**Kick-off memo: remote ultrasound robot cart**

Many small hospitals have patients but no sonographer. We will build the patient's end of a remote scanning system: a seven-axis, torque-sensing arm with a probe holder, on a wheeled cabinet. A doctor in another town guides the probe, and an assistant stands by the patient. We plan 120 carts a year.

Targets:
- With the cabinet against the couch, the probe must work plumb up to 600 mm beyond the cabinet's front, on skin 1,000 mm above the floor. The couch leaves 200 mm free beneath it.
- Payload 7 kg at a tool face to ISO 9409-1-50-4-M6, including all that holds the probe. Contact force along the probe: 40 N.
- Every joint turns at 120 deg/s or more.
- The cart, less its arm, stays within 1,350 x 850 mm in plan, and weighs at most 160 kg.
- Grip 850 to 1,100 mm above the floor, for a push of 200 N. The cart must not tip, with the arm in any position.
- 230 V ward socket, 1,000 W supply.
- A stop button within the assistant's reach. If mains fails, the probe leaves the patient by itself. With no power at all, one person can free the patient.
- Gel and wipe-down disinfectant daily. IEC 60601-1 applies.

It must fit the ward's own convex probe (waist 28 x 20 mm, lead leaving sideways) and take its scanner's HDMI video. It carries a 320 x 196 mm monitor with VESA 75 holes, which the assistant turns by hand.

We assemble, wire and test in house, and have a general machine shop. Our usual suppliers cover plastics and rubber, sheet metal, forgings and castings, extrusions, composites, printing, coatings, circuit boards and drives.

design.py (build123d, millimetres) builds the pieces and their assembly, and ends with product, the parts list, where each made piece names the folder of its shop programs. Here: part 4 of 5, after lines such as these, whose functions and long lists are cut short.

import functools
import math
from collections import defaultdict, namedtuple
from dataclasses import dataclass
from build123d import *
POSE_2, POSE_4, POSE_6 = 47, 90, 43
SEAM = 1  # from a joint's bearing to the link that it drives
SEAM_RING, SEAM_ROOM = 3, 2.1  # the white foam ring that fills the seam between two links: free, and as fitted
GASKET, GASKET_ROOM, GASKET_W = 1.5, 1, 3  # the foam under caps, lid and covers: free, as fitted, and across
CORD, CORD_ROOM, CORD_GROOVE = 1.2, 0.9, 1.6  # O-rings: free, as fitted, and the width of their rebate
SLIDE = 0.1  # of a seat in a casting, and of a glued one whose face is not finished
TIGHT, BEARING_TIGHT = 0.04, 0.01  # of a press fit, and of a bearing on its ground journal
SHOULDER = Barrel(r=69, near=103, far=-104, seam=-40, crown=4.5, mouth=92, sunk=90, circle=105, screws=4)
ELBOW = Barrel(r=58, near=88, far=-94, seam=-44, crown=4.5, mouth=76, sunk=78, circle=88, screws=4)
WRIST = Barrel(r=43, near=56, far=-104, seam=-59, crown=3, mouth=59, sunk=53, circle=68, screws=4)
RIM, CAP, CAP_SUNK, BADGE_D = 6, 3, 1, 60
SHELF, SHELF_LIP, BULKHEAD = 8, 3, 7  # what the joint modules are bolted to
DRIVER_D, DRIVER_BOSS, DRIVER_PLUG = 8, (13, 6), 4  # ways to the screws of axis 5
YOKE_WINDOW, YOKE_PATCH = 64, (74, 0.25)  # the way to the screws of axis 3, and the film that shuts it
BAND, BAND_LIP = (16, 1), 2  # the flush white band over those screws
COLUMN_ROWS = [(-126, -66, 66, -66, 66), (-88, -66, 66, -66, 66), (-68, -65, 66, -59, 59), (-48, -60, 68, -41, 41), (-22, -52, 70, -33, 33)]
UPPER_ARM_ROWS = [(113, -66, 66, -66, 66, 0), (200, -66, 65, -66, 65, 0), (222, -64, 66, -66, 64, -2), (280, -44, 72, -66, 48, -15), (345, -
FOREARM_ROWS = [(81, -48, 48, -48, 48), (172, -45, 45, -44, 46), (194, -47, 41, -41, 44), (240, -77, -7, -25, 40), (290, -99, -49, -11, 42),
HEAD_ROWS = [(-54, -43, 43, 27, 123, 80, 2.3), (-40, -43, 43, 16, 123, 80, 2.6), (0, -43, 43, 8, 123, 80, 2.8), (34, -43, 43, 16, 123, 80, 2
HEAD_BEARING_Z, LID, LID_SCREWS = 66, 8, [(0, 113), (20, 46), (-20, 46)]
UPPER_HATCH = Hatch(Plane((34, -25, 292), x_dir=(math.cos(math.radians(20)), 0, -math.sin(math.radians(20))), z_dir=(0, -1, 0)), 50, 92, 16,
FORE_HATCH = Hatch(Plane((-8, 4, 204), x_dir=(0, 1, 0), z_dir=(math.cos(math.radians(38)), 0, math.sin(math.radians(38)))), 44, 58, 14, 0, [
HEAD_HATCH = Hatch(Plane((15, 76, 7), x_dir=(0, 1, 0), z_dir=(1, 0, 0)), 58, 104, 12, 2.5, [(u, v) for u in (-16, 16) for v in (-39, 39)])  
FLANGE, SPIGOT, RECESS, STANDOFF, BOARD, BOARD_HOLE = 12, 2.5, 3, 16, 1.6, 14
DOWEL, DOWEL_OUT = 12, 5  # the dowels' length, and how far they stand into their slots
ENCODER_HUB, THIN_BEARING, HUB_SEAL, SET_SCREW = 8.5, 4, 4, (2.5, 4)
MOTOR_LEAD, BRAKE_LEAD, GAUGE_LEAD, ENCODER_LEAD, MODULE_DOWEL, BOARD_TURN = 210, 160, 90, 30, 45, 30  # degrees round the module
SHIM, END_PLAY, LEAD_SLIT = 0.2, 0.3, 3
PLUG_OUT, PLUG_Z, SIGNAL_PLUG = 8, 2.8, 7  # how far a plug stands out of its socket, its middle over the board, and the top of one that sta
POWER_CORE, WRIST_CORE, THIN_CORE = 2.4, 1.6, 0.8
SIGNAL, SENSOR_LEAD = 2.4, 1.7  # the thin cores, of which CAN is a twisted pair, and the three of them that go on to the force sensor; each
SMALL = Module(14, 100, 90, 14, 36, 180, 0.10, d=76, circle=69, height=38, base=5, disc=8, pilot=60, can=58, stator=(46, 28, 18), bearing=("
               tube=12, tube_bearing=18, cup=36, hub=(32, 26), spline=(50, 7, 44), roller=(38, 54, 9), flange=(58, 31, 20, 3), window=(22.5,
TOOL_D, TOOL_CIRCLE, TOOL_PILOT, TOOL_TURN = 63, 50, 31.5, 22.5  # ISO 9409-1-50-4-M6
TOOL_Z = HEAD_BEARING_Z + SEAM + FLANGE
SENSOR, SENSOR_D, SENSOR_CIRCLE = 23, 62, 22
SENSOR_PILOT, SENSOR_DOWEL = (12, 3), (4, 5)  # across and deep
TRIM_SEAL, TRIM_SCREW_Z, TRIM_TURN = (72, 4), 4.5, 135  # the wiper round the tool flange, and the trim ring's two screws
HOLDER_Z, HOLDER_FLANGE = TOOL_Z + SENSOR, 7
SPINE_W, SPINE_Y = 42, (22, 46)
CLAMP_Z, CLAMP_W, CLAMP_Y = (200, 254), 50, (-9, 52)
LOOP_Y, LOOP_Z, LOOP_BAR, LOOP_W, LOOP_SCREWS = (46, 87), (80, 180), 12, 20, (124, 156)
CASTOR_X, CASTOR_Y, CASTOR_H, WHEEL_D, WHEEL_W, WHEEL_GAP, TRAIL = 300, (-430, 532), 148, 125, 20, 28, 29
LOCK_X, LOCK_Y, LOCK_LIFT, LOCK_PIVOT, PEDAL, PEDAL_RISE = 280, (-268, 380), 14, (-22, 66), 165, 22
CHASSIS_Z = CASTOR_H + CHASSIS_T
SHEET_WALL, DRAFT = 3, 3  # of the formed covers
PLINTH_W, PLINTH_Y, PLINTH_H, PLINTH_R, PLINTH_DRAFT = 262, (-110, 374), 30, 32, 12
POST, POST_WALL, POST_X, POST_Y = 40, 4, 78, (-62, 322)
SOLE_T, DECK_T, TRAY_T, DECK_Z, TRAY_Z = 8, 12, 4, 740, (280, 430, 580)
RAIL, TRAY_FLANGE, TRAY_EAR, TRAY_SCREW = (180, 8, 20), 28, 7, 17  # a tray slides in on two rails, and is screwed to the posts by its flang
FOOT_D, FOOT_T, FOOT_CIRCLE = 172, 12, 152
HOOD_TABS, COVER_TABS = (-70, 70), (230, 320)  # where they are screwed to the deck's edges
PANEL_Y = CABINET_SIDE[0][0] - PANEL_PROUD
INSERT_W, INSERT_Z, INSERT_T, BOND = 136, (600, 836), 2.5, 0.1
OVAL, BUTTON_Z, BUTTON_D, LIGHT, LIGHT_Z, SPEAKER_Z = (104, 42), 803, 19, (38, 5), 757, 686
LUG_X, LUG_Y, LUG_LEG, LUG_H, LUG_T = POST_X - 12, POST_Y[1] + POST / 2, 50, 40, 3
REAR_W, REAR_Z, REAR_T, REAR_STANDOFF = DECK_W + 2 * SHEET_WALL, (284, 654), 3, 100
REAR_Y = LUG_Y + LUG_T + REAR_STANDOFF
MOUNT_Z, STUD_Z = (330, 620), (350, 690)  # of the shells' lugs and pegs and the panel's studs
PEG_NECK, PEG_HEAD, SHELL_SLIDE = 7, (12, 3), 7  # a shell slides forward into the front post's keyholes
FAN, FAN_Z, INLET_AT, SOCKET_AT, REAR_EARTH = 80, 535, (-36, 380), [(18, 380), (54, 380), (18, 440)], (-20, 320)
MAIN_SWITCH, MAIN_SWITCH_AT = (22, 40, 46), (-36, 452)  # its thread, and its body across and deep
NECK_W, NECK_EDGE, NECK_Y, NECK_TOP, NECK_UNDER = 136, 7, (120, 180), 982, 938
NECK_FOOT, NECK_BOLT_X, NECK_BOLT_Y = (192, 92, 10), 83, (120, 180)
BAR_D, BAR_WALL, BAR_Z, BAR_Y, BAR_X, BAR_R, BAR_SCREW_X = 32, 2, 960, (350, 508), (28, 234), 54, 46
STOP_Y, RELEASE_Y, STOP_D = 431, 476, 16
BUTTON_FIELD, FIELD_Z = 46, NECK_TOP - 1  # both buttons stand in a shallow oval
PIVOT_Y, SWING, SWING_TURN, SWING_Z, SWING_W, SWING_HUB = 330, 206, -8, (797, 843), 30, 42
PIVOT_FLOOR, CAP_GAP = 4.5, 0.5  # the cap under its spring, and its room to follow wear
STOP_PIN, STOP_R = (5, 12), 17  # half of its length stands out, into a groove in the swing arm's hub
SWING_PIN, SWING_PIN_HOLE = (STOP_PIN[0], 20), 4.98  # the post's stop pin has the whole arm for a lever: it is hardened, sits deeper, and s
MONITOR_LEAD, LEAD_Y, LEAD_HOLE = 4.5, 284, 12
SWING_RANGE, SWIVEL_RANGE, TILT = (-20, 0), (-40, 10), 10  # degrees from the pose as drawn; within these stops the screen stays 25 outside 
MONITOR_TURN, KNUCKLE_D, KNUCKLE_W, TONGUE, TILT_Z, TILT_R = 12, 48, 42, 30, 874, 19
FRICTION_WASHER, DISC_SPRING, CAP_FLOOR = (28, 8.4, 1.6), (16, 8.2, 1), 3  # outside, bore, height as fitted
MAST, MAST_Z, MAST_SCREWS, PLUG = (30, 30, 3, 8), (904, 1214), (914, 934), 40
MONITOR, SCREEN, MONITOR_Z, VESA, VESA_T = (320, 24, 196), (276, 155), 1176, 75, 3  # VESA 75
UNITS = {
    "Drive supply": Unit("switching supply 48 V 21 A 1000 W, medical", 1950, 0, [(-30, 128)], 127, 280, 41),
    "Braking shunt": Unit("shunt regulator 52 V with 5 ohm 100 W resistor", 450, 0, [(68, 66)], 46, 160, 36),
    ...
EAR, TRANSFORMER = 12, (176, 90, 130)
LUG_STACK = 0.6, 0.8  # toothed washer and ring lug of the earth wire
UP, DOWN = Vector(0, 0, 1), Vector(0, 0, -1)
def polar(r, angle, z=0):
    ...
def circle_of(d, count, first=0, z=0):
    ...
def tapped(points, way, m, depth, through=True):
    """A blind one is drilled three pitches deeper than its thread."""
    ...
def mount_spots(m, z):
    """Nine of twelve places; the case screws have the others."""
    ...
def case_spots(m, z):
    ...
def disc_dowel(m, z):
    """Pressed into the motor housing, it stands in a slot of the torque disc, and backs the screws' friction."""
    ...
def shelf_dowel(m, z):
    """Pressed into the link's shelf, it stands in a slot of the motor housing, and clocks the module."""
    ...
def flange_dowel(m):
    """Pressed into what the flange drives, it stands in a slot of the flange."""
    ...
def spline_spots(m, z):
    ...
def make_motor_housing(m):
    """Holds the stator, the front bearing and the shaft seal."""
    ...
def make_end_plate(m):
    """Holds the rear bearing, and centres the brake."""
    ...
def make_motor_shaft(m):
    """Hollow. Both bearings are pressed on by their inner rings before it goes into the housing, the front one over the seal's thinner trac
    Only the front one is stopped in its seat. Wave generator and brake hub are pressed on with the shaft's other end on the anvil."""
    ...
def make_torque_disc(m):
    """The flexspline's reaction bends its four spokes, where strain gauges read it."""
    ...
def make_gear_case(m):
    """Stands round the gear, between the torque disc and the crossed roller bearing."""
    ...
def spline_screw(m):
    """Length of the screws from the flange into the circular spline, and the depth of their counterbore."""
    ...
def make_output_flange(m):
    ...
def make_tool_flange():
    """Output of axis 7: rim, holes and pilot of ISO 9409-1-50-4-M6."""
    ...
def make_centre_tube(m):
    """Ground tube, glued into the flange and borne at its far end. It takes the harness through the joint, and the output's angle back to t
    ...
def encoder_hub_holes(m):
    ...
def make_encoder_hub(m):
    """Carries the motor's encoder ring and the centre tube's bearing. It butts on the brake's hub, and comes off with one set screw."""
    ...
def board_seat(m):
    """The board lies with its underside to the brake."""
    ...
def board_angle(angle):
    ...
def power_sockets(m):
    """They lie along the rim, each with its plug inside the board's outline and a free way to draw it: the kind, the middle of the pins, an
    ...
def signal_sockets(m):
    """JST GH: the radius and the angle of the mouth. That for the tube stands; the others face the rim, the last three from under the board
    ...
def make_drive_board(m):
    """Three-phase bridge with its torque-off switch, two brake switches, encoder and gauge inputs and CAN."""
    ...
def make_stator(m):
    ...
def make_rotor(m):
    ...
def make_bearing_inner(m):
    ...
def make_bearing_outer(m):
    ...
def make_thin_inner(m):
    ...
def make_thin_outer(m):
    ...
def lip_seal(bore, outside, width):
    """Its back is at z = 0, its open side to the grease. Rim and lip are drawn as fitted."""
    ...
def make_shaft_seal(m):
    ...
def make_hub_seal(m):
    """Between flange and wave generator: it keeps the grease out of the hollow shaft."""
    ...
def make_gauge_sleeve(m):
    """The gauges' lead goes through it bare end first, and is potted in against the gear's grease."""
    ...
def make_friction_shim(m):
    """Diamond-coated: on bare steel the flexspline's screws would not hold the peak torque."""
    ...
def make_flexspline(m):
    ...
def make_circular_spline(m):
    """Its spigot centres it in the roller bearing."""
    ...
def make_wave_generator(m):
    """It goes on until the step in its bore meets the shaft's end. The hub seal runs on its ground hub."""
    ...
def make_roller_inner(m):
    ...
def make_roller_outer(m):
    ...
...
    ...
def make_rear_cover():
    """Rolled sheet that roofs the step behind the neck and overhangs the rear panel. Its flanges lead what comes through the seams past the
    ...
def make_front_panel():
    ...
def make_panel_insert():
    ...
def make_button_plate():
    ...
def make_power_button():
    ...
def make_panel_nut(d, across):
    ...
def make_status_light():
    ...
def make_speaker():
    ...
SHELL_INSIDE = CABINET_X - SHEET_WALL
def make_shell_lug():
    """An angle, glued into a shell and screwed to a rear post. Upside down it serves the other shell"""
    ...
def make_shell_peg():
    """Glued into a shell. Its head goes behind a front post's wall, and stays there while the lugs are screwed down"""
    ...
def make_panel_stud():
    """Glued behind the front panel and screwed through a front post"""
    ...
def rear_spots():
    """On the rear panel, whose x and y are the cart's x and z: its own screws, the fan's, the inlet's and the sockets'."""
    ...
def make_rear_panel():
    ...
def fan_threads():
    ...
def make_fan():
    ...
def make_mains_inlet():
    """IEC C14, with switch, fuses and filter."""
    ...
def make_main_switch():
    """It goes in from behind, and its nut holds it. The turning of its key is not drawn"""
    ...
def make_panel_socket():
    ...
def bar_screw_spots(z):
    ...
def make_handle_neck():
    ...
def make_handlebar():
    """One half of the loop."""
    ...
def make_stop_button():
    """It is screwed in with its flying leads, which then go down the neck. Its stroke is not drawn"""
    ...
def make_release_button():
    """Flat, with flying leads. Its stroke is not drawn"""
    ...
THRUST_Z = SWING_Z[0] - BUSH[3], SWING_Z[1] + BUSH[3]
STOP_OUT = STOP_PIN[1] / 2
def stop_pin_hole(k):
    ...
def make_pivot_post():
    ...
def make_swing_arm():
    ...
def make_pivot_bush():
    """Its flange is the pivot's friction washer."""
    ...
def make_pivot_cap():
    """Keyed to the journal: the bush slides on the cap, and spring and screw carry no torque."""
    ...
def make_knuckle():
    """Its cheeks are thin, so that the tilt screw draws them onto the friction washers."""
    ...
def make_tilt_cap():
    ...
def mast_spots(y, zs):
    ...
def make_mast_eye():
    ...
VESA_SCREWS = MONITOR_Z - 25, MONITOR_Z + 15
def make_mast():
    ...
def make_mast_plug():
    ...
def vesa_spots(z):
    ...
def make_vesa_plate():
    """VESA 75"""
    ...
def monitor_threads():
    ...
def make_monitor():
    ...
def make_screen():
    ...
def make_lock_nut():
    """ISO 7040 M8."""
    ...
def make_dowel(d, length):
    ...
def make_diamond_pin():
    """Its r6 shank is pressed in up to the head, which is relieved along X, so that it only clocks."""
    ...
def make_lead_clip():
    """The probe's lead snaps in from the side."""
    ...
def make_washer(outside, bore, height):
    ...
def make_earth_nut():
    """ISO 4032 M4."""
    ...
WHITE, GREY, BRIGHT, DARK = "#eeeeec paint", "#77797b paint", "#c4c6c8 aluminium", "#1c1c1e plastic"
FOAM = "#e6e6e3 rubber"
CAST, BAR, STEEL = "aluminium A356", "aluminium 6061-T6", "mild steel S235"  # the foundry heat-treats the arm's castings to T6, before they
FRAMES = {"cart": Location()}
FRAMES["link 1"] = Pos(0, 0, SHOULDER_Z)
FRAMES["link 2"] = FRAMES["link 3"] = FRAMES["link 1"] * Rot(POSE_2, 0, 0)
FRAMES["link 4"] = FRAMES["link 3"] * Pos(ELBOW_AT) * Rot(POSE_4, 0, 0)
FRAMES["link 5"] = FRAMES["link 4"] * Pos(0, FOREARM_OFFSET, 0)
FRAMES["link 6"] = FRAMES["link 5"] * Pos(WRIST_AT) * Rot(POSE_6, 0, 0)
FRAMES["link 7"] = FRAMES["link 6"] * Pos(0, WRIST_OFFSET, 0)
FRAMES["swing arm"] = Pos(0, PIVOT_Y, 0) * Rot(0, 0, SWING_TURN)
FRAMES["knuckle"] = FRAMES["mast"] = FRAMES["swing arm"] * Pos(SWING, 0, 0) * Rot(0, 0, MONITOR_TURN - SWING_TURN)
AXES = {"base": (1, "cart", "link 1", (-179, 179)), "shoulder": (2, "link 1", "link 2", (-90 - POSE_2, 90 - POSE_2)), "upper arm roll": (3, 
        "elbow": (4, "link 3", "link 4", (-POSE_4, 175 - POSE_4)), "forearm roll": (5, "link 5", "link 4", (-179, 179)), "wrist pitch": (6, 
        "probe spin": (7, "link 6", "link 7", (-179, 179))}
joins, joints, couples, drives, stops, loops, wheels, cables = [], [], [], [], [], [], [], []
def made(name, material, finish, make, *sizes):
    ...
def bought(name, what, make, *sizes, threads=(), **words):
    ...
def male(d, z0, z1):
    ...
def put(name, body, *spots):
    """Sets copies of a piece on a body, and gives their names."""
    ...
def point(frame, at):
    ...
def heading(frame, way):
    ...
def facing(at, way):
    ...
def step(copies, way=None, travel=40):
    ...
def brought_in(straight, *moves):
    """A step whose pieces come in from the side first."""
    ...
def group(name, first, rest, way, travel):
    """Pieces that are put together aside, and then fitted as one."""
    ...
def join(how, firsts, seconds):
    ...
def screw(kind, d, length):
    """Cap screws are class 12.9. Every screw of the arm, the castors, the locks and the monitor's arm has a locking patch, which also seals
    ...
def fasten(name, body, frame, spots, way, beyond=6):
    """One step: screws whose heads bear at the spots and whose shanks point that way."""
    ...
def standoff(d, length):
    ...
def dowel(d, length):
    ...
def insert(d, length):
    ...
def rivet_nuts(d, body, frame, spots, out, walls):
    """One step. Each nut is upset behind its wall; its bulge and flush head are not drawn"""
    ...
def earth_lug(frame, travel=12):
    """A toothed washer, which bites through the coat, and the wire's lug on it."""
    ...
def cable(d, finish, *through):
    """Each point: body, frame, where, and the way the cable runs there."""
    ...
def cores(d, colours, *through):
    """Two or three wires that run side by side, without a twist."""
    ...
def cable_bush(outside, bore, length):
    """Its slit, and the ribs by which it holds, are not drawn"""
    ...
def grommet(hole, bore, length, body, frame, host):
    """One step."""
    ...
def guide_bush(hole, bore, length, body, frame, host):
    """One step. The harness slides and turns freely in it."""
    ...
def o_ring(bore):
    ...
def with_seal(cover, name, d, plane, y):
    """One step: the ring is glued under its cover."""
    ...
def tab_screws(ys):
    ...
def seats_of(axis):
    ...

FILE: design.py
def build_module(axis):
    """One joint, built aside as a group from its motor housing outward."""
    k, housing, output, travel = AXES[axis]
    m, fixed, turning = seats_of(axis)
    rotor, front = f"{axis} rotor", heading(fixed, UP)
    back, (case_m, hub_m, spline_m, _, brake_m) = -front, m.screws

    def own(name, body, material, finish, make, at=Location()):
        return put(made(f"{name} {m.size}", material, finish, make, m), body, (turning if body == output else fixed) * at)

    def part(name, what, share, body, make, at=Location(), **words):
        weight = {"grams": round(1000 * m.kilograms * share)} if share else {}
        return put(bought(f"{name} {m.size}", what, make, m, **weight, **words), body, (turning if body == output else fixed) * at)

    def ball_bearing(z):
        return [part(name, f"BEARING {m.bearing[0]}", 0, body, make, Pos(0, 0, z)) for name, body, make in (("Bearing outer ring", housing, make_bearing_outer), ("Bearing inner ring", rotor, make_bearing_inner))]

    motor = f"frameless motor {m.stator[0]} mm 48 V {m.watts} W {50 * math.ceil(m.speed * (m.ratio + 1) / 300)} rpm"
    gear = f"strain wave reducer size {m.size}, {m.ratio}:1, hollow"
    roller = f"sealed crossed roller bearing {m.roller[0]} x {m.d} x {m.roller[2]}"
    thin = f"thin-section ball bearing {m.tube} x {m.tube_bearing} x {THIN_BEARING}, sealed"
    holding = f"spring-applied brake 48 V {round(2 * m.rated / m.ratio, 1)} N m"
    shell = own("Motor housing", housing, BAR, "#2a2a2c aluminium", make_motor_housing)
    seal = part("Shaft seal", f"rotary shaft seal {m.seat} x {m.seal[0]} x {m.seal[1]}", 0, housing, make_shaft_seal, Pos(0, 0, m.seal_z), material="rubber NBR", finish="black rubber")
    (front_outer, front_inner), (rear_outer, rear_inner) = ball_bearing(m.bearing_z), ball_bearing(m.plate_z + 2)
    stator = part("Stator", motor, 0.95, housing, make_stator, finish="copper")
    shaft = own("Motor shaft", rotor, "alloy steel 42CrMo4", "steel", make_motor_shaft)
    magnets = part("Rotor", motor, 0.25, rotor, make_rotor, finish="nickel")
    end_plate = own("End plate", housing, BAR, "#2a2a2c aluminium", make_end_plate)
    lead_bush = put(cable_bush(m.lead[1] + 1, m.lead[1], 7), housing, fixed * Pos(polar(m.lead_r, MOTOR_LEAD, m.plate_z)))
    brake = part("Brake", holding, 0.7, housing, make_brake, finish="zinc steel", threads=brake_threads(m))
    brake_disc = part("Brake disc", holding, 0.07, rotor, make_brake_disc, finish="steel")
    hub = own("Encoder hub", rotor, BAR, BRIGHT, make_encoder_hub)
    motor_ring = part("Motor encoder ring", f"magnetic encoder ring {m.ring} x {m.tube_bearing + 4}", 0.03, rotor, make_motor_ring, finish="dark grey plastic")
    thin_outer, thin_inner = part("Tube bearing outer ring", thin, 0.012, rotor, make_thin_outer, finish="steel"), part("Tube bearing inner ring", thin, 0.006, output, make_thin_inner, finish="steel")
    sensing = own("Torque disc", housing, "alloy steel 42CrMo4", "nickel", make_torque_disc)
    gauges = [part("Strain gauge", "shear strain gauge 350 ohm", 0, housing, make_gauge, Rot(0, 0, 45 + 90 * n), material="PET", finish="#c98a2b plastic")[0] for n in range(4)]
    sleeve = part("Gauge sleeve", f"insulating sleeve {m.gauge_hole - SLIDE:g} x {m.gauge_hole - 1}", 0, housing, make_gauge_sleeve, Pos(polar(m.can_circle / 2, GAUGE_LEAD)), material="PVC", finish="white plastic")
    clock = put(dowel(case_m, DOWEL), housing, fixed * Pos(disc_dowel(m, 0.5)))
    cords = [put(o_ring(m.pilot - 3), housing, fixed * Pos(0, 0, floor + s * CORD_ROOM / 2)) for floor, s in ((m.base + RECESS, -1), (m.disc_z - RECESS, 1), (m.spline_z + 1 + RECESS, -1))]
    shim = part("Friction shim", f"diamond friction shim {m.hub[0]} x {SHIM}", 0, housing, make_friction_shim, material="spring steel", finish="nickel")
    flexspline = part("Flexspline", gear, 0.15, housing, make_flexspline, finish="steel")
    wave = part("Wave generator", gear, 0.4, rotor, make_wave_generator, finish="steel")
    case = own("Gear case", housing, BAR, "#2a2a2c aluminium", make_gear_case)
    spline = part("Circular spline", gear, 0.45, output, make_circular_spline, finish="steel", threads=tapped(spline_spots(m, m.spline_z), DOWN, spline_m, m.spline[1]))
    rings = part("Roller outer ring", roller, 0.62 + 0.4 * (m is SMALL), housing, make_roller_outer, finish="steel") + part("Roller inner ring", roller, 0.68 + 0.2 * (m is SMALL), output, make_roller_inner, finish="steel")
    flange = put(made("Tool flange", "stainless steel 303", "stainless steel", make_tool_flange), output, turning) if k == 7 else own("Output flange", output, "aluminium 7075-T6", BRIGHT, make_output_flange)
    hub_seal = part("Hub seal", f"rotary shaft seal {m.hub_seal[0]} x {m.hub_seal[1]} x {HUB_SEAL}", 0, output, make_hub_seal, Pos(0, 0, m.flange_z + HUB_SEAL) * Rot(180, 0, 0), material="rubber NBR", finish="black rubber")
    tube = own("Centre tube", output, "stainless steel 304", "stainless steel", make_centre_tube)
    output_ring = part("Output encoder ring", f"absolute magnetic encoder ring {m.ring} x {m.tube} on a hub", 0.05, output, make_output_ring, finish="dark grey plastic", threads=output_ring_thread(m))
    head = part("Encoder head", "twin magnetic encoder read head 5 V, 19 bit", 0, housing, make_read_head, finish="green plastic")
    board = own("Drive board", housing, "FR4", "green", make_drive_board, board_seat(m))
    for how, a, b in (("press", seal + clock, shell), ("press", lead_bush, end_plate), ("press", front_inner + rear_inner + wave + brake_disc, shaft), ("press", hub_seal, flange), ("press", thin_inner, tube),
                      ("glue", stator + sleeve + front_outer, shell), ("glue", rear_outer, end_plate), ("glue", magnets, shaft), ("glue", gauges, sensing), ("glue", tube, flange), ("glue", motor_ring + thin_outer, hub)):
        join(how, a, b)
    join("glue", flange + spline, rings[1:])  # anaerobic sealant on both faces of the roller bearing's inner ring keeps the grease from the screws

    def set_screw(body, frame, hole, d):
        return fasten(screw("ISO4026", *SET_SCREW), body, frame, [(d / 2 + SET_SCREW[1], 0, hole.at.Z)], hole.way)

    output_steps = [step(hub_seal, back, 12), step(tube, back, 20), step(rings, back, 150), step(spline, back, 150),
                    fasten(screw("ISO4762", spline_m, spline_screw(m)[0]), output, turning, spline_spots(m, m.top - spline_screw(m)[1]), DOWN)]
    if k == 7:  # the tool's dowel is pressed in first, while the bare flange lies on the anvil
        tool_pin = put(dowel(6, DOWEL), output, turning * Pos(polar(TOOL_CIRCLE / 2, TOOL_TURN, m.top + DOWEL_OUT - DOWEL)))
        join("press", tool_pin, flange)
        output_steps.insert(0, step(tool_pin, front, 15))
    order = [
        step(shell), step(clock, front, 20), step(stator, back),
        *group(f"{axis} shaft", shaft, [step(magnets, back, 70), step(front_outer + front_inner, front, 50), step(rear_outer + rear_inner, back, 35)], back, 90),
        step(end_plate, back, 40), step(lead_bush, back, 12),
        step(brake + brake_disc, back, 30), fasten(screw("ISO4762", brake_m, brake_screw(m)[0]), housing, fixed, circle_of(m.can_circle, 3, 0, brake_screw(m)[1]), UP), step(sleeve, back, 70),
        step(seal, front, 45), step(cords[0], front), *group(f"{axis} disc", sensing, [step(gauges, front, 8)], front, 50),
        step(shim, front), step(flexspline, front), fasten(screw("ISO4762", hub_m, {4: 10, 2.5: 6}[hub_m]), housing, fixed, circle_of(m.hub[1], 8, 0, m.disc_z + hub_m + 0.5), DOWN),
        step(wave, front, 20), step(cords[1], front, 45), step(case, front), step(cords[2], front, 10), *group(f"{axis} output", flange, output_steps, front, 140),
        fasten(screw("ISO4762", case_m, m.height - case_m), housing, fixed, case_spots(m, m.height - case_m + 0.5), DOWN),
        *group(f"{axis} encoder hub", hub, [step(motor_ring, back, 8), step(thin_outer + thin_inner, back, 8)], back, 20), set_screw(rotor, fixed, encoder_hub_holes(m)[0], m.seat + TIGHT),
        step(output_ring, back, 12), set_screw(output, turning, output_ring_thread(m)[0], m.tube + BEARING_TIGHT), step(head, back, 15), fasten(screw("ISO4762", 2, 6), housing, fixed, head_spots(m, m.brake_z - 2), UP),
        step(put(standoff(brake_m, STANDOFF), housing, *(fixed * facing(at, DOWN) for at in circle_of(m.board_circle, 3, 60, m.brake_z))), back, 15),
        step(board, back, 15), fasten(screw("ISO4762", brake_m, 6), housing, fixed, circle_of(m.board_circle, 3, 60, m.board_z - BOARD), UP)]
    # The harness is gripped once at each joint, in the board. From there it is free up to the next board, and is fitted untwisted at the middle of the range
    on_board = fixed * board_seat(m) * Pos(0, 0, BOARD)
    if k < 7:
        order += [grommet(BOARD_HOLE, 5.5 if k < 4 else 4.5, 2, housing, on_board, board), guide_bush(m.tube, m.tube - 3, 9, output, turning * Pos(0, 0, m.top + 3), flange)]
    else:  # the last lead is gripped nowhere: it is drawn out to be plugged into the force sensor, and slides back into its loop
        order += [guide_bush(BOARD_HOLE, m.tube - 3, 2, housing, on_board, board), guide_bush(m.tube - 2, m.tube - 4, 6, output, turning * Pos(0, 0, m.top - 6), tube)]
    parent, child = sorted((housing, output))
    along = Vector(1, 0, 0) if k % 2 == 0 else heading(FRAMES[child], UP)
    joints.append({"name": axis, "type": "hinge", "on": parent, "moves": child, "at": point(fixed, UP * m.height), "axis": along, "range": travel})
    joints.append({"name": rotor, "type": "hinge", "on": housing, "moves": rotor, "at": fixed.position, "axis": along if housing == parent else -along})
    couples.append({"follows": rotor, "drive": axis, "ratio": m.ratio + 1, "between": wave + spline, "unit": True})
    drives.append({"joint": axis, "by": stator + magnets, "rated": m.rated, "peak": m.peak, "speed": m.speed, "brake": True})

    wire_module(m, housing, fixed)
    return {"group": f"{axis} module", "steps": order}


def wire_module(m, body, fixed):
    """A module's own leads are plugged in from the rim while it lies on the bench, and stay inside its outline."""
    board, web, rim = fixed * board_seat(m), m.disc_z - RECESS, m.can / 2 - 1.5

    def into(name):
        r, angle = signal_sockets(m)[name]
        return [(body, board, polar(rim, angle, -7.5), UP), (body, board, polar(r, angle, -2.2), polar(-1, angle))]

    kind, pins, angle = power_sockets(m)["motor"]
    d, mouth = m.lead[0], pins + polar(kind.length, angle, -PLUG_Z)
    down = [(body, fixed, polar(m.lead_r, MOTOR_LEAD, z), DOWN) for z in (m.stator_z, m.plate_z)]
    plug = [(body, board, mouth + polar(PLUG_OUT + 4 * d, angle, -4 * d), UP), *((body, board, mouth + polar(out, angle), polar(-1, angle)) for out in (PLUG_OUT, 0))]
    cores(d, ("yellow", "red", "blue"), *down, *plug)
    cores(0.9, ("red", "black"), (body, fixed, polar(rim - 1, BRAKE_LEAD, m.brake_z), DOWN), *into("brake"))
    cable(1.2, "grey rubber", (body, fixed, polar(m.ring / 2 + 8.5, ENCODER_LEAD, m.brake_z - 1), polar(1, ENCODER_LEAD)), (body, fixed, polar(rim, ENCODER_LEAD, m.brake_z - 6), DOWN), *into("encoders"))
    r = m.can_circle / 2
    round_disc = [(polar(m.window[0], GAUGE_LEAD + 45 * n, web + 1.3), polar(1, GAUGE_LEAD + 45 * n + 90)) for n in range(1, 8)]
    to_sleeve = [(polar((r + m.window[0]) / 2 - 2, GAUGE_LEAD - 15, web + 6), polar(1, GAUGE_LEAD + 68)), *((polar(r, GAUGE_LEAD, z), DOWN) for z in (m.base + SPIGOT, m.brake_z))]
    cable(1, "yellow rubber", *((body, fixed, at, way) for at, way in round_disc + to_sleeve), *into("gauges"))


def house_module(axis, link):
    """The module goes into its link from the output's side, onto a dowel, and is bolted to the shelf."""
    (m, fixed, _), body = seats_of(axis), AXES[axis][1]
    d, front = m.screws[0], heading(fixed, UP)
    pin = put(dowel(d, DOWEL), body, fixed * Pos(shelf_dowel(m, DOWEL_OUT - DOWEL - 0.5)))
    join("press", pin, link)
    return [step(pin, front, m.top), build_module(axis), step([f"@{axis} module"], front, 140), fasten(screw("ISO4762", d, m.height - d + 10), body, fixed, mount_spots(m, m.height - d + 0.5), DOWN)]


def clocking_dowel(axis, link, at=None):
    """One step: pressed into a driven link, it stands out toward the module."""
    m, _, turning = seats_of(axis)
    pin = put(dowel(m.flange[3], DOWEL), AXES[axis][2], turning * Pos((at or flange_dowel(m)) - UP * DOWEL_OUT))
    join("press", pin, link)
    return step(pin, heading(turning, DOWN), 25)


def seam_seal(axis, link):
    """One step: the ring is stuck to the driven link's end."""
    (m, _, turning), (k, _, body, _) = seats_of(axis), AXES[axis]
    copy = put(made(f"Seam ring {SEAM_D[k]}", "foam", FOAM, make_washer, *seam_ring(k)), body, turning * Pos(0, 0, m.height + SEAM - SEAM_RING))
    join("glue", copy, link)
    return step(copy, heading(turning, DOWN), 10)


def dressed(axis, link):
    return [clocking_dowel(axis, link), seam_seal(axis, link)]


def face_screws(axis, beyond=6):
    m, _, turning = seats_of(axis)
    return [fasten(screw("ISO4762", m.screws[3], 14), AXES[axis][2], turning, circle_of(m.flange[1], 6, 0, m.top + BULKHEAD), DOWN, beyond)]


def driver_plugs(axis, ways, link):
    """Each sits flush with the low side of its hole."""
    body, out = AXES[axis][2], AXLES[AXES[axis][0]].output.z_dir
    name = bought("Blanking plug", f"blanking plug {DRIVER_D} x {DRIVER_PLUG}", make_dowel, DRIVER_D + TIGHT, DRIVER_PLUG, material="TPE", finish="#eeeeec plastic")
    plugs = put(name, body, *(FRAMES[body] * facing(at, -out) for _, at in ways))
    join("press", plugs, link)
    return [step(plugs, heading(FRAMES[body], out), 25)]


def build_foot():
    """A round pin places the foot, and a diamond pin clocks it."""
    here, (round_at, diamond_at) = FRAMES["cart"], foot_dowels(DECK_Z)
    diamond = bought("Diamond pin", "diamond locating pin, head 8, shank 6, hardened and ground", make_diamond_pin, material="bearing steel 100Cr6", finish="steel")
    pins = put(dowel(6, 20), "cart", Pos(round_at - UP * 11)) + put(diamond, "cart", Pos(diamond_at))
    join("press", pins, ["Deck-1"])
    foot = put(made("Arm foot", CAST, WHITE, make_arm_foot), "cart", here)
    return [step(pins, UP, 20), step(foot, UP), fasten(screw("ISO4762", 8, 20), "cart", here, foot_bolts(DECK_Z + FOOT_T), DOWN), *house_module("base", foot)]


def build_arm():
    """Forearm and elbow, and upper arm and yoke, are joined aside; then the arm is built from the shoulder outward."""
    def link(name, body, make):
        return put(made(name, CAST, WHITE, make), body, FRAMES[body])

    def with_gasket(piece, gasket, way, travel):
        """The gasket is stuck under the piece first."""
        join("glue", gasket, piece)
        return group(piece[0].lower(), piece, [step(gasket, -way, 15)], way, travel)

    def foam_strip(name, body, make, *sizes):
        what = f"self-adhesive closed-cell foam strip {GASKET_W} x {GASKET}, cut to length for the {name.lower()}"
        return put(bought(f"{name} gasket", what, make, *sizes, material="foam", finish=FOAM), body, FRAMES[body])

    def cap(name, b, end, body, at=(0, 0, 0), turn=0):
        frame = FRAMES[body] * cap_plane(end, at).rotated((turn, 0, 0)).location
        gasket = put(made(f"{name} gasket", "foam", FOAM, make_washer, *cap_gasket(b)), body, frame * Pos(0, 0, GASKET_ROOM - GASKET))
        return [*with_gasket(put(made(name, "PA12", WHITE, make_cap, b), body, frame), gasket, heading(frame, UP), 15), fasten(screw("ISO10642", 3, 8), body, frame, cap_spots(b, CAP), DOWN)]

    def cover(name, body, make, h, rows):
        frame, gasket = FRAMES[body], foam_strip(name, body, make_hatch_gasket, h, rows)
        return [*with_gasket(put(made(name, "PA12", WHITE, make), body, frame), gasket, heading(frame, h.plane.z_dir), 30), *(fasten(screw("ISO10642", 3, 6 if h.proud else 8), body, frame, [at], way) for at, way in hatch_heads(h, rows))]

    left, right, column = Vector(-1, 0, 0), Vector(1, 0, 0), seats_of("base")[2]
    shoulder, yoke, upper_arm = link("Shoulder", "link 1", make_shoulder), link("Yoke", "link 2", make_yoke), link("Upper arm", "link 3", make_upper_arm)
    elbow, forearm, wrist = link("Elbow", "link 4", make_elbow), link("Forearm", "link 5", make_forearm), link("Wrist", "link 6", make_wrist)
    hub = put(made("Column hub", "aluminium 7075-T6", BRIGHT, make_column_hub), "link 1", column)
    band = put(bought("Column band", "self-adhesive PVC strip {} x {}".format(*BAND), make_column_band, material="PVC", finish="#eeeeec plastic", flexible=True), "link 1", column)
    patch = put(bought("Yoke patch", "self-adhesive polyester disc {} x {}".format(*YOKE_PATCH), make_yoke_patch, material="PET", finish="#eeeeec plastic", flexible=True), "link 2", FRAMES["link 2"])
    join("glue", band, shoulder)
    join("glue", patch, yoke)
    order = [*group("column hub", hub, [clocking_dowel("base", hub)], UP, 40), *face_screws("base"), *group("shoulder", shoulder, [clocking_dowel("base", shoulder, HUB_DOWEL.at), seam_seal("base", shoulder)], UP, 40)]
    order += [fasten(screw("ISO10642", 5, 12), "link 1", column, [hole.at], hole.way) for hole in column_screws()] + [{"put": band, "in_place": "wound"}, *house_module("shoulder", shoulder)]
    toward_shoulder = heading(FRAMES["link 2"], DOWN)
    yoke_steps = [*group("yoke", yoke, dressed("shoulder", yoke) + dressed("upper arm roll", yoke), toward_shoulder, 40), *face_screws("upper arm roll"), step(patch, toward_shoulder, 20)]
    order += group("upper arm", upper_arm, [*house_module("upper arm roll", upper_arm), *house_module("elbow", upper_arm), *yoke_steps], left, 160) + face_screws("shoulder")
    forearm_steps = [*dressed("wrist pitch", forearm), *house_module("forearm roll", forearm), *group("elbow", elbow, dressed("elbow", elbow) + dressed("forearm roll", elbow), heading(FRAMES["link 4"], DOWN), 40)]
    forearm_steps += [*face_screws("forearm roll", 70), *driver_plugs("forearm roll", elbow_ways(), elbow), *(fasten(screw("ISO10642", 3, 6), "link 5", FRAMES["link 5"], [hole.at], hole.way) for hole in grease_holes())]
    order += group("forearm", forearm, forearm_steps, left, 140) + face_screws("elbow")
    head, nose = FRAMES["link 6"], FRAMES["link 7"]
    trim = put(made("Trim ring", BAR, "#3a3a3c aluminium", make_trim_ring), "link 6", nose)
    cord = put(o_ring(TRIM_BORE - 0.5), "link 6", nose * Pos(0, 0, HEAD_BOTTOM - CORD_GROOVE / 2))
    wiper = bought("Tool wiper", "springless rotary lip seal {} x {} x {}".format(TOOL_D, *TRIM_SEAL), lip_seal, TOOL_D, *TRIM_SEAL, material="rubber NBR", finish="black rubber")
    wiper = put(wiper, "link 6", nose * Pos(0, 0, TOOL_Z - SEAM) * Rot(180, 0, 0))
    join("press", wiper, trim)
    button = bought("Wrist release button", "sealed, guarded push button 16 mm 48 V 1 A, two contacts", make_wrist_button, grams=12, finish="#e4e4e2 plastic", threads=[male(STOP_D, 0, -8)])
    wrist_steps = [*house_module("wrist pitch", wrist), *house_module("probe spin", wrist), *group("trim ring", trim, [step(wiper, DOWN, 10), step(cord, UP, 12)], DOWN, 20)]
    wrist_steps += [*(fasten(screw("ISO10642", 3, 8), "link 6", head, [hole.at], hole.way) for hole in trim_screws()), step(put(button, "link 6", head * facing(WRIST_BUTTON_AT, left)), left, 20)]
    order += group("wrist", wrist, wrist_steps, right, 60) + face_screws("wrist pitch")
    order += cap("Shoulder cap", SHOULDER, SHOULDER.near, "link 1") + cap("Shoulder cap", SHOULDER, SHOULDER.far, "link 2", turn=-POSE_2)
    order += cap("Elbow cap", ELBOW, ELBOW.near, "link 3", ELBOW_AT, -POSE_2) + cap("Elbow cap", ELBOW, ELBOW.far, "link 4", turn=-POSE_2 - POSE_4)
    order += cap("Wrist cap", WRIST, WRIST.far, "link 5", WRIST_AT) + cap("Wrist cap", WRIST, WRIST.near, "link 6")
    badge = put(made("Badge", "acrylic", "#3c3d3f plastic", make_badge), "link 1", FRAMES["link 1"] * cap_plane(SHOULDER.near).offset(CAP - CAP_SUNK).location)
    join("glue", badge, ["Shoulder cap-1"])
    order.append(step(badge, right, 10))
    clip = bought("Lead clip", "adhesive cable clip for 7 mm", make_lead_clip, material="PA6", finish="white plastic")
    for name, b, body, at in (("Shoulder", SHOULDER, "link 2", (0, 0, 0)), ("Elbow", ELBOW, "link 4", (0, 0, 0)), ("Wrist", WRIST, "link 5", WRIST_AT)):  # for the probe's lead
        copy = put(clip, body, FRAMES[body] * cap_plane(b.far, at).offset(CAP - CAP_SUNK).location)
        join("glue", copy, [f"{name} cap-{1 if b is WRIST else 2}"])
        order.append(step(copy, left, 10))
    order += cover("Upper arm cover", "link 3", make_upper_arm_cover, UPPER_HATCH, UPPER_ARM_ROWS) + cover("Forearm cover", "link 5", make_forearm_cover, FORE_HATCH, FOREARM_ROWS)
    order += cover("Wrist cover", "link 6", make_wrist_cover, HEAD_HATCH, HEAD_ROWS)
    order += with_gasket(put(made("Wrist lid", "PA12", WHITE, make_wrist_lid), "link 6", head), foam_strip("Wrist lid", "link 6", make_lid_gasket), UP, 15)
    return order + [fasten(screw("ISO10642", 3, 16), "link 6", head, lid_spots(HEAD_TOP - LID), UP)]

def build_tool():
    body = "link 7"
    frame, right, ahead = FRAMES[body], Vector(1, 0, 0), Vector(0, -1, 0)
    sensor = put(bought("Force sensor", "six-axis force and torque sensor 200 N 8 N m, 48 V, CAN, one switch input, ISO 9409-1-50-4-M6", make_force_sensor, grams=260, finish="stainless steel", threads=sensor_threads()), body, frame)
    holder = put(made("Probe holder", "PA12", WHITE, make_probe_holder), body, frame)
    jaw = put(made("Probe jaw", "PA12", WHITE, make_probe_jaw), body, frame)
    loop = put(made("Guide loop", "PA12", WHITE, make_guide_loop), body, frame)
    liners = put(made("Jaw liner", "rubber EPDM", "grey rubber", make_jaw_liner), body, *(frame * Plane((s * JAW_X, 0, sum(CLAMP_Z) / 2), x_dir=(0, 1, 0), z_dir=(-s, 0, 0)).location for s in (-1, 1)))
    in_holder = put(insert(4, 8), body, *(frame * facing(at, (1, 0, 0)) for at in knob_spots(JAW_X - 0.6)))
    in_loop = put(insert(4, 8), body, *(frame * facing(at, (0, -1, 0)) for at in loop_spots(LOOP_Y[0])))
    probe = put(bought("Probe", "convex ultrasound probe 3.5 MHz", make_probe, grams=180, finish="#6c6e70 plastic"), body, frame)
    knob = bought("Clamp knob M4x20", "knurled thumb screw M4 x 20", make_thumb_screw, grams=6, finish=DARK, threads=[male(4, 0, -20)])
    pin = put(dowel(SENSOR_DOWEL[0], 12), body, frame * Pos(holder_dowel() - UP * SENSOR_DOWEL[1]))
    button = put(bought("Guide button", "sealed push button 11 mm 24 V 50 mA", make_guide_button, grams=3, finish="#3c3d3f plastic"), body, frame * guide_button_plane().location)
    for how, a, b in (("press", pin, sensor), ("glue", button, loop), ("press", in_holder, holder), ("press", in_loop, loop), ("glue", liners[:1], holder), ("glue", liners[1:], jaw)):
        join(how, a, b)
    fit_loop = [*group("guide loop", loop, [step(in_loop, -ahead, 12), step(button, heading(frame, guide_button_plane().z_dir), 15)], ahead, 20), fasten(screw("ISO4762", 4, 30), body, frame, loop_spots(SPINE_Y[0]), (0, 1, 0))]
    # The sensor gets its dowel on the bench, lying on the anvil, so that no press force goes through the wrist's bearings
    return [*group("force sensor", sensor, [step(pin, DOWN, 12)], DOWN, 15), fasten(screw("ISO4762", 6, 20), body, frame, circle_of(TOOL_CIRCLE, 4, 45, TOOL_Z + 11), DOWN),
            *group("holder", holder, [step(in_holder, right, 12), *fit_loop], DOWN, 40),
            fasten(screw("ISO4762", 4, 14), body, frame, circle_of(SENSOR_CIRCLE, 4, 45, HOLDER_Z + HOLDER_FLANGE), DOWN, 150),
            step(liners[:1], right, 50), step(probe, right, 50), *group("jaw", jaw, [step(liners[1:], -right, 10)], right, 20), fasten(knob, body, frame, knob_spots(CLAMP_W / 2), (-1, 0, 0))]


def build_base():
    here = FRAMES["cart"]
    order = [step(put(made("Chassis", STEEL, "#55575a paint", make_chassis), "cart", here))]
    castor, lock = "twin-wheel swivel castor 125 with brake, M12 x 15 stem, 135 kg", "pedal floor lock 148 high, stainless"
    for k, at in enumerate(both_sides(CASTOR_X, CASTOR_Y, 0), 1):
        fork, wheel, frame = f"castor {k}", f"wheel {k}", Pos(at)
        hubs = [frame * facing((s * WHEEL_GAP / 2, TRAIL, WHEEL_D / 2), (s, 0, 0)) for s in (1, -1)]
        stem = put(bought("Castor stem", castor, make_castor_stem, grams=230, finish="#2a2a2c paint", threads=[male(12, CASTOR_H, CASTOR_H + 15)]), "cart", frame)
        unit = put(bought("Castor fork", castor, make_castor_fork, grams=430, finish="#9a9c9e paint"), fork, frame) + put(bought("Castor pedal", castor, make_castor_pedal, grams=25, finish=DARK), fork, frame)
        unit += put(bought("Castor wheel", castor, make_castor_wheel, grams=120, finish="#a2a4a6 plastic"), wheel, *hubs)
        tyres = put(bought("Castor tyre", castor, make_castor_tyre, grams=85, finish="#262628 rubber"), wheel, *hubs)
        joints.append({"name": fork, "type": "hinge", "on": "cart", "moves": fork, "at": at + UP * (CASTOR_H - 15), "axis": UP})
        joints.append({"name": wheel, "type": "hinge", "on": fork, "moves": wheel, "at": at + Vector(0, TRAIL, WHEEL_D / 2), "axis": [1, 0, 0]})
        wheels.append([wheel, *tyres])
        order.append(step(stem + unit + tyres, DOWN, 30))
    for k, at in enumerate(both_sides(LOCK_X, LOCK_Y, 0), 1):
        foot, pedal, frame = f"lock foot {k}", f"lock pedal {k}", Pos(at) * Rot(0, 0, 180 * (at.X < 0))
        pivot, across = (LOCK_PIVOT[0], 0, LOCK_PIVOT[1]), heading(frame, (0, 1, 0))
        body = put(bought("Lock body", lock, make_lock_body, grams=380, finish="stainless steel"), "cart", frame)
        plunger = put(bought("Lock foot", lock, make_lock_foot, grams=300, finish="stainless steel"), foot, frame)
        lever = put(bought("Lock pedal", lock, make_lock_pedal, grams=190, finish="stainless steel"), pedal, frame * Pos(pivot) * Rot(0, -PEDAL_RISE, 0))
        joints.append({"name": foot, "type": "slide", "on": "cart", "moves": foot, "at": at + UP * LOCK_PIN_Z, "axis": DOWN, "range": [0, LOCK_LIFT], "holds_by": body + plunger})
        joints.append({"name": pedal, "type": "hinge", "on": "cart", "moves": pedal, "at": point(frame, pivot), "axis": across, "range": [0, PEDAL_TRAVEL]})
        loops.append({"between": [pedal, foot], "type": "slot", "at": at + UP * LOCK_PIN_Z, "axis": across, "along": heading(frame * Rot(0, -PEDAL_RISE, 0), (1, 0, 0))})
        stops.extend({"joint": foot, "at": end, "between": plunger + body} for end in (0, LOCK_LIFT))
        order.append(step(body + plunger + lever, DOWN, 30))
    order.append(fasten(screw("ISO4762", 8, 16), "cart", here, lock_spots(CASTOR_H - 4), UP))
    order.append(step(put(standoff(4, PLINTH_H), "cart", *(Pos(at) for at in plinth_spots(CHASSIS_Z))), UP, 20))
    return order + [step(put(made("Base cover", "ABS", WHITE, make_base_cover), "cart", here), UP, 120), fasten(screw("ISO10642", 4, 10), "cart", here, plinth_spots(CHASSIS_Z + PLINTH_H + SHEET_WALL), DOWN)]


def build_frame():
    here, paint = FRAMES["cart"], "#55575a paint"
    sole = put(made("Frame sole", STEEL, paint, make_frame_sole), "cart", here)
    posts = put(made("Front post", STEEL, paint, make_front_post), "cart", *(Pos(at) * Rot(0, 0, 180 * (at.X < 0)) for at in both_sides(POST_X, POST_Y[:1], SOLE_Z)))
    posts += put(made("Rear post", STEEL, paint, make_rear_post), "cart", *(Pos(at) for at in both_sides(POST_X, POST_Y[1:], SOLE_Z)))
    length, w, h = RAIL
    rails = put(made("Tray rail", STEEL, paint, make_tray_rail), "cart", *(Plane.YZ.offset(-length / 2).location * Pos(y + s * (POST + w) / 2, z - h / 2) for z in TRAY_Z for y, s in zip(POST_Y, (1, -1))))
    deck = put(made("Deck", STEEL, paint, make_deck), "cart", here)
    join("weld", sole + deck, posts)  # MAG fillet welds
    join("weld", rails[::2], posts[:2])
    join("weld", rails[1::2], posts[2:])
    order = group("frame", sole, [step(posts, UP), step(rails, (1, 0, 0), 200), step(deck, UP)], UP, 60)
    right, astern = Vector(260, 0, 0), Vector(0, 60, 0)
    order.append(brought_in(fasten(screw("ISO4762", 8, 20), "cart", here, frame_spots(SOLE_Z), DOWN, 30), right))
    toroid = bought("Transformer", "toroidal medical isolation transformer 230 V 1200 VA with inrush limiter and thermal fuse", make_transformer, grams=9400, finish="#2b2b2d plastic")
    order.append(brought_in(step(put(toroid, "cart", Pos(transformer_spot(SOLE_Z)[0])), UP, 100), right))
    order.append(brought_in(fasten(screw("ISO4762", 8, 90), "cart", here, transformer_spot(SOLE_Z + TRANSFORMER[1] - 10), DOWN, 10), right))
    order += [brought_in(s, astern) for s in (*earth_lug(Pos(EARTH_AT) * Rot(0, 0, -90), 40), fasten(screw("ISO4762", 4, 6), "cart", here, [EARTH_AT + UP * sum(LUG_STACK)], DOWN, 40))]
    return order + [grommet(LEAD_HOLE, MONITOR_LEAD, 9, "cart", Pos(0, LEAD_Y, DECK_Z), deck)]


def build_trays():
    here, order = FRAMES["cart"], []
    for k, (level, z) in enumerate(zip(("Lower", "Middle", "Upper"), TRAY_Z)):
        fill = []
        for name, unit in UNITS.items():
            if unit.tray == k:
                bought(name, unit.what, make_unit, name, grams=unit.grams, finish="#e0c020 plastic" if name in ("Safety relay", "Contactor") else "#b4b6b8 aluminium")
                fill += [step(put(name, "cart", *(Pos(x, y, z + TRAY_T) for x, y in unit.spots)), UP, 20), fasten(screw("ISO4762", 4, 6), "cart", here, unit_spots(name, z + TRAY_T + 2), DOWN)]
        order += group(f"{level.lower()} tray", put(made(f"{level} tray", STEEL, "#55575a paint", make_tray, k), "cart", Pos(0, 0, z)), fill, (1, 0, 0), 240)
        order.append(fasten(screw("ISO4762", 5, 10), "cart", here, tray_screws(TRAY_X + TRAY_T, z), (-1, 0, 0)))
    return order


def build_handle():
    here, middle = FRAMES["cart"], Pos(0, sum(BAR_Y) / 2, BAR_Z - 0.3)
    neck = put(made("Handle neck", CAST, WHITE, make_handle_neck), "cart", here)
    bars = put(made("Handlebar", STEEL, "#151516 paint", make_handlebar), "cart", middle, middle * Rot(0, 0, 180))
    button = put(bought("Stop button", "emergency stop switch 16 mm, two NC contacts, 24 V 1 A", make_stop_button, grams=25, finish="#c4161c plastic", threads=[male(STOP_D, 0, -10)]), "cart", Pos(0, STOP_Y, FIELD_Z))
    button += put(bought("Release button", "flat push button 16 mm 48 V 1 A", make_release_button, grams=14, finish="#e4e4e2 plastic", threads=[male(STOP_D, 0, -10)]), "cart", Pos(0, RELEASE_Y, FIELD_Z))
    order = [step(neck, UP), fasten(screw("ISO4762", 8, 20), "cart", here, both_sides(NECK_BOLT_X, NECK_BOLT_Y, DECK_Z + NECK_FOOT[2]), DOWN)]
    for bar, s in zip(bars, (1, -1)):
        order += group(bar.lower(), [bar], [rivet_nuts(5, "cart", here, [(s * BAR_SCREW_X, y, BAR_Z - BAR_D / 2 + 0.1) for y in BAR_Y], DOWN, [bar] * 2)], (s, 0, 0), 60)
    return order + [fasten(screw("ISO7380", 5, 16), "cart", here, bar_screw_spots(NECK_UNDER), UP), step(button, UP)]


def build_roof():
    hood = put(made("Hood", "ABS", WHITE, make_hood), "cart", SEAM_PLANE.location)
    brackets = put(made("Hood bracket", "aluminium 5052-H32", BRIGHT, make_hood_bracket), "cart", *(BRACKET_PLANE.location * Rot(0, 0, turn) for turn in (0, 180)))
    cover = put(made("Rear cover", "aluminium 5052-H32", WHITE, make_rear_cover), "cart", COVER_UNDER.location)
    join("glue", brackets, hood)  # with an elastic glue
    order = group("hood", hood, [with_seal(hood, "Column seal", 2 * COLUMN_ROWS[0][2], HOOD_UNDER, 0), step(brackets, -SEAM_PLANE.z_dir)], UP, 200) + tab_screws(HOOD_TABS)
    lead = grommet(LEAD_HOLE, MONITOR_LEAD, 4, "cart", COVER_UNDER.location * Pos(0, on_cover(LEAD_Y), SHEET_WALL), cover)
    return order + group("rear cover", cover, [with_seal(cover, "Post seal", SWING_HUB, COVER_UNDER, PIVOT_Y)], (0, 1, 0), 240) + tab_screws(COVER_TABS) + [lead]


def build_monitor():
    swing, mast = FRAMES["swing arm"], FRAMES["mast"]
    across, ahead, tip = heading(mast, (1, 0, 0)), heading(mast, (0, -1, 0)), swing * Pos(SWING, 0, 0)
    post = put(made("Pivot post", "stainless steel 303", "stainless steel", make_pivot_post), "cart", Pos(0, PIVOT_Y, 0))
    arm = put(made("Swing arm", BAR, BRIGHT, make_swing_arm), "swing arm", swing)
    bush = made("Pivot bush", "acetal (POM)", "#8c8e90 plastic", make_pivot_bush)
    upper, lower = (put(bush, "swing arm", *(at * Pos(0, 0, z) * Rot(turn, 0, 0) for at in (swing, tip))) for z, turn in ((SWING_Z[1], 0), (SWING_Z[0], 180)))
    knuckle = put(made("Knuckle", BAR, BRIGHT, make_knuckle), "knuckle", mast)
    cap = made("Pivot cap", BAR, BRIGHT, make_pivot_cap)
    join("press", upper + lower, arm)
    pin = bought("Stop pin", "ISO2338 {}x{}".format(*STOP_PIN), make_dowel, *STOP_PIN)
    hard_pin = bought("Swing stop pin", "hardened dowel pin ISO 8734 {} m6 x {}".format(*SWING_PIN), make_dowel, *SWING_PIN, material="bearing steel 100Cr6", finish="steel")
    pins = [put(hard_pin, "cart", Pos(0, PIVOT_Y, STOP_OUT - SWING_PIN[1]) * Pos(stop_pin_hole(0)[0].at)), put(pin, "knuckle", mast * Pos(stop_pin_hole(1)[0].at - UP * STOP_OUT))]
    join("press", pins[0], post)
    join("press", pins[1], knuckle)
    order = [*group("pivot post", post, [step(pins[0], UP, SWING_PIN[1])], UP, 45), brought_in(fasten(screw("ISO4762", 6, 25), "cart", FRAMES["cart"], pivot_spots(DECK_Z - DECK_T), UP, 85), (0, 160, 0))]
    # A cone, 1.25 high when free, that presses with 1 kN as fitted; drawn flat
    spring = bought("Disc spring", "disc spring 16 x 8.2 x 0.9", make_washer, *DISC_SPRING, material="spring steel", finish="blackened steel")

    def preload(body, frame):
        way = heading(frame, UP)
        return [step(put(cap, body, frame), way, 15), step(put(spring, body, frame * Pos(0, 0, PIVOT_FLOOR)), way, 15), fasten(screw("ISO7380", 8, 16), body, frame, [UP * (PIVOT_FLOOR + DISC_SPRING[2])], DOWN)]

    swivel = [step(upper, UP, 20), step(lower, DOWN, 20), *group("knuckle", knuckle, [step(pins[1], DOWN, 12)], UP, 60), *preload("knuckle", mast * Pos(0, 0, THRUST_Z[0]) * Rot(180, 0, 0))]
    order += group("swing arm", arm, swivel, UP, 52) + preload("cart", Pos(0, PIVOT_Y, THRUST_Z[1]))
    eye = put(made("Mast eye", BAR, BRIGHT, make_mast_eye), "mast", mast)
    washers = put(bought("Friction washer", "nylon washer 28 x 8.4 x 1.6", make_washer, *FRICTION_WASHER, material="PA6", finish="white plastic"), "knuckle", *(mast * facing((s * TONGUE / 2, 0, TILT_Z), (s, 0, 0)) for s in (1, -1)))
    caps = put(made("Tilt cap", BAR, BRIGHT, make_tilt_cap), "knuckle", *(mast * facing((s * KNUCKLE_W / 2, 0, TILT_Z), (s, 0, 0)) for s in (1, -1)))
    nut = put(bought("Lock nut", "ISO7040 M8", make_lock_nut), "knuckle", mast * facing((-KNUCKLE_W / 2 - CAP_FLOOR, 0, TILT_Z), (-1, 0, 0)))
    nested = [step(put(spring, "knuckle", mast * facing((KNUCKLE_W / 2 + CAP_FLOOR + k * DISC_SPRING[2], 0, TILT_Z), (1, 0, 0))), across, 15) for k in range(2)]
    tube = put(made("Mast", "aluminium 6063-T6", BRIGHT, make_mast), "mast", mast)
    plug = put(bought("Mast plug", "ribbed tube plug 30 x 30", make_mast_plug, material="HDPE", finish=DARK), "mast", mast * Pos(0, 0, MAST_Z[1]))
    join("press", plug, tube)
    back = mast * FRONT.offset(MAST[1] / 2).location * Pos(0, MONITOR_Z, 0)
    monitor = "12.5 inch touch monitor 24 V 12 W with camera and microphone, VESA 75"
    display = put(bought("Monitor", monitor, make_monitor, grams=1050, finish="#28282a plastic", threads=monitor_threads()), "mast", back * Pos(0, 0, VESA_T))
    display += put(bought("Screen", monitor, make_screen, grams=100, finish="#08080a plastic"), "mast", back * Pos(0, 0, VESA_T))
    order += [step(eye, UP, 45), step(washers, ahead, 30), step(caps[:1], across, 15), step(caps[1:], -across, 15), *nested,
              fasten(screw("ISO4762", 8, 60), "knuckle", mast, [(KNUCKLE_W / 2 + CAP_FLOOR + 2 * DISC_SPRING[2], 0, TILT_Z)], (-1, 0, 0)), step(nut, -across, 20),
              step(tube, UP, 60), fasten(screw("ISO10642", 4, 12), "mast", mast, mast_spots(-MAST[1] / 2, MAST_SCREWS), (0, 1, 0)), step(plug, UP, 20),
              rivet_nuts(4, "mast", mast, mast_spots(-MAST[1] / 2, VESA_SCREWS), (0, -1, 0), tube * 2),
              step(put(made("VESA plate", STEEL, "#151516 paint", make_vesa_plate), "mast", back), ahead, 15), fasten(screw("ISO10642", 4, 12), "mast", mast, mast_spots(-MAST[1] / 2 - VESA_T, VESA_SCREWS), (0, 1, 0)),
              step(display, ahead, 20), fasten(screw("ISO4762", 4, 10), "mast", back, vesa_spots(0), UP)]
    joints.append({"name": "monitor swing", "type": "hinge", "on": "cart", "moves": "swing arm", "at": point(swing, UP * SWING_Z[0]), "axis": UP, "range": SWING_RANGE, "holds_by": lower[:1] + post})
    joints.append({"name": "monitor swivel", "type": "hinge", "on": "swing arm", "moves": "knuckle", "at": point(mast, UP * SWING_Z[0]), "axis": UP, "range": SWIVEL_RANGE, "holds_by": upper[1:] + knuckle})
    joints.append({"name": "monitor tilt", "type": "hinge", "on": "knuckle", "moves": "mast", "at": point(mast, UP * TILT_Z), "axis": across, "range": [0, TILT], "holds_by": washers[:1] + eye})
    for joint, pair in zip(joints[-3:], (pins[0] + arm, pins[1] + arm, eye + knuckle)):
        stops.extend({"joint": joint["name"], "at": end, "between": pair} for end in joint["range"])
    return order


REAR = Plane((0, REAR_Y + REAR_T, 0), x_dir=(1, 0, 0), z_dir=(0, -1, 0)).location
FACE = FRONT.offset(BOND - PANEL_Y).location


def build_front_panel():
    here, ahead, astern = FRAMES["cart"], Vector(0, -1, 0), Vector(0, 1, 0)
    panel = put(made("Front panel", "ABS", GREY, make_front_panel), "cart", here)
    studs = put(made("Panel stud", "PA12", "white plastic", make_panel_stud), "cart", *(facing((s * POST_X, PANEL_Y + SHEET_WALL, z), astern) for s in (1, -1) for z in STUD_Z))
    nuts = put(insert(5, 8), "cart", *(facing((s * POST_X, POST_Y[0] - POST / 2, z), astern) for s in (1, -1) for z in STUD_Z))
    field = put(made("Panel insert", "aluminium 5052-H32", GREY, make_panel_insert), "cart", FACE)
    oval = put(made("Button plate", "acrylic", "#2c2d2f plastic", make_button_plate), "cart", FACE * Pos(0, BUTTON_Z, INSERT_T))
    switch = "push button 19 mm 24 V 2 A, two contacts"
    button = put(bought("Power button", switch, make_power_button, grams=22, finish="#4a4b4d aluminium", threads=[male(BUTTON_D, 0, -16)]), "cart", FACE * Pos(0, BUTTON_Z, INSERT_T + 2))
    nut = put(bought("Button nut", "panel nut M19 x 1", make_panel_nut, BUTTON_D, 22, grams=4, finish="nickel", threads=tapped([Vector()], UP, BUTTON_D, 3)), "cart", FACE * Pos(0, BUTTON_Z, -3))
    light = put(bought("Status light", "LED light bar 24 V 0.5 W with its resistor", make_status_light, grams=6, finish="#2ec8c0 plastic"), "cart", FACE * Pos(0, LIGHT_Z, 0))
    speaker = put(bought("Speaker", "loudspeaker 88 mm 8 ohm 5 W", make_speaker, grams=140, finish=DARK), "cart", FACE * Pos(0, SPEAKER_Z, 0))
    join("glue", studs + field, panel)
    join("glue", oval + light + speaker, field)
    joins.extend([a, b, "press"] for a, b in zip(nuts, studs))
    dress = [step(studs, astern, 20), step(nuts, astern, 12), step(field, ahead, 10), step(oval, ahead, 10), step(button, ahead), step(nut, astern), step(light + speaker, astern)]
    return group("front panel", panel, dress, ahead, 80) + [fasten(screw("ISO4762", 5, 50), "cart", here, [(s * POST_X, POST_Y[0] + POST / 2, z) for s in (1, -1) for z in STUD_Z], ahead)]


def build_covers():
    here, ahead, astern, order = FRAMES["cart"], Vector(0, -1, 0), Vector(0, 1, 0), []
    for name, make, s in (("Right shell", make_right_shell, 1), ("Left shell", make_left_shell, -1)):
        shell = put(made(name, "ABS", WHITE, make), "cart", here)
        lugs = put(made("Shell lug", "aluminium 5052-H32", BRIGHT, make_shell_lug), "cart", *(Pos(0, 0, z) * Rot(0, 180 * (s < 0), 0) for z in MOUNT_Z))
        pegs = put(made("Shell peg", "PA12", "white plastic", make_shell_peg), "cart", *(facing((s * SHELL_INSIDE, POST_Y[0] - SHELL_SLIDE, z), (-s, 0, 0)) for z in MOUNT_Z))
        join("glue", lugs + pegs, shell)
        order += [{"group": name.lower(), "steps": [step(shell), step(lugs + pegs, (-s, 0, 0), 150)]}, {"put": ["@" + name.lower()], "path": [[0, SHELL_SLIDE, 0], [s * 160, 0, 0]]}]
    own, fan, inlet, sockets = rear_spots()
    order.append(step(put(standoff(5, REAR_STANDOFF), "cart", *(facing((x, LUG_Y + LUG_T, z), astern) for x, z in own)), astern, 130))
    outside = put(bought("Mains inlet", "IEC C14 inlet 250 V 10 A with switch, two fuses T 6.3 A and medical filter", make_mains_inlet, grams=110, finish=DARK), "cart", REAR * Pos(*INLET_AT, 0))
    for name, at in zip(("RJ45", "HDMI", "XLR 5-pole"), SOCKET_AT):
        outside += put(bought(f"{name} socket", f"{name} feed-through socket, D size", make_panel_socket, grams=25, finish=DARK), "cart", REAR * Pos(*at, 0))
    dress = [step(put(bought("Fan", "fan 80 x 25, 24 V 2 W", make_fan, grams=85, finish=DARK, threads=fan_threads()), "cart", REAR * Pos(0, FAN_Z, REAR_T)), ahead, 15), fasten(screw("ISO7380", 4, 10), "cart", REAR, [(u, v, 0) for u, v in fan], UP),
             step(outside, astern, 70), fasten(screw("ISO7380", 3, 6), "cart", REAR, [(u, v, -3) for u, v in inlet + sockets], UP)]
    thread = MAIN_SWITCH[0]
    switch = bought("Main switch", "two-pole DC isolator switch 60 V 25 A, M22 neck", make_main_switch, grams=120, finish=DARK, threads=[male(thread, REAR_T, -8)])
    nut = bought("Switch nut", "panel nut M22 x 1", make_panel_nut, thread, 27, grams=6, finish="nickel", threads=tapped([Vector()], UP, thread, 3))
    dress += [step(put(switch, "cart", REAR * Pos(*MAIN_SWITCH_AT, 0)), ahead, 30), step(put(nut, "cart", REAR * Pos(*MAIN_SWITCH_AT, -3)), astern, 25)]
    earth = REAR * Pos(*REAR_EARTH, REAR_T) * Rot(0, 0, 90)
    dress += [fasten(screw("ISO7380", 4, 10), "cart", earth, [DOWN * REAR_T], UP), *earth_lug(earth), step(put(bought("Earth nut", "ISO4032 M4", make_earth_nut), "cart", earth * Pos(0, 0, sum(LUG_STACK))), ahead, 12)]
    return order + group("rear panel", put(made("Rear panel", STEEL, WHITE, make_rear_panel), "cart", REAR), dress, astern, 80) + [fasten(screw("ISO7380", 5, 10), "cart", REAR, [(u, v, 0) for u, v in own], UP)]


def tube_end(axis):
    """The pair and the signal cable, each from its socket over the board, and out through the centre tube."""
    k, housing, output, _ = AXES[axis]
    m, fixed, turning = seats_of(axis)
    board, bend = fixed * board_seat(m), 4.5 * (POWER_CORE if k < 4 else WRIST_CORE)
    kind, pins, angle = power_sockets(m)["wrist" if k == 4 else "tube"]
    mouth, top = pins + polar(kind.length, angle, BOARD + PLUG_Z), BOARD + bend
    plug = mouth + polar(PLUG_OUT, angle)
    centre = Vector(plug.X, plug.Y) + polar(bend, angle + 90)
    inward = math.degrees(math.atan2(centre.Y, centre.X) + math.asin(bend / centre.length))
    half = (inward + 180 - angle) % 360 / 2
    pair = [(mouth, polar(1, angle)), (plug, polar(1, angle)), (centre + polar(bend, angle + half - 90, (plug.Z + top) / 2), polar(1, angle + half, 0.4)), (polar(bend, inward, top), polar(-1, inward))]
    r, at = signal_sockets(m)["tube"]
    top, aside = BOARD + SIGNAL_PLUG, SIGNAL / 2
    signal = [(polar(r, at, top), UP), (polar((r + aside) / 2, at, top + (r - aside) / 2), polar(-1, at)), (polar(aside, at, top), DOWN)]
    pair.append((polar(-aside / 2, at, BOARD), DOWN))
    return [[*((housing, board, *p) for p in points), (output, turning, polar(off, board_angle(at), m.top + BULKHEAD), UP)] for points, off in ((pair, -aside / 2), (signal, aside))]


def rim_end(axis, way):
    """The pair and the signal cable, each from its socket to the board's rim. Then they turn away from the motor (way 1), back along it (-1), or not at all."""
    m, fixed, _ = seats_of(axis)
    kind, pins, angle = power_sockets(m)["link"]
    mouth, (r, at), bend = pins + polar(kind.length, angle, BOARD + PLUG_Z), signal_sockets(m)["link"], 3.5 * SIGNAL
    pair, signal = [(mouth + polar(out, angle), polar(1, angle)) for out in (0, PLUG_OUT)], [(polar(r, at, BOARD + PLUG_Z), polar(1, at))]
    if way < 0:
        pair.append((pair[-1][0] + polar(m.can / 6, angle), polar(1, angle)))
    if way:
        pair.append((pair[-1][0] + polar(bend + 1, angle, way * (bend + 1)), UP * way))
        signal.append((signal[0][0] + polar(bend, at, way * bend), UP * way))
    return [[(AXES[axis][1], fixed * board_seat(m), *p) for p in points] for points in (pair, signal)]


def harness(d, first, second, way, signal_way=None):
    """One length, with its plugs: from one end to the other by the way through a link."""
    beside = signal_way or [(body, frame, Vector(at) + Vector(0, d + SIGNAL / 2, 0), ahead) for body, frame, at, ahead in way]
    back = [[(body, frame, at, -ahead) for body, frame, at, ahead in reversed(end)] for end in second]
    cores(d, ("red", "black"), *first[0], *way, *back[0])
    cable(SIGNAL, "violet rubber", *first[1], *beside, *back[1])
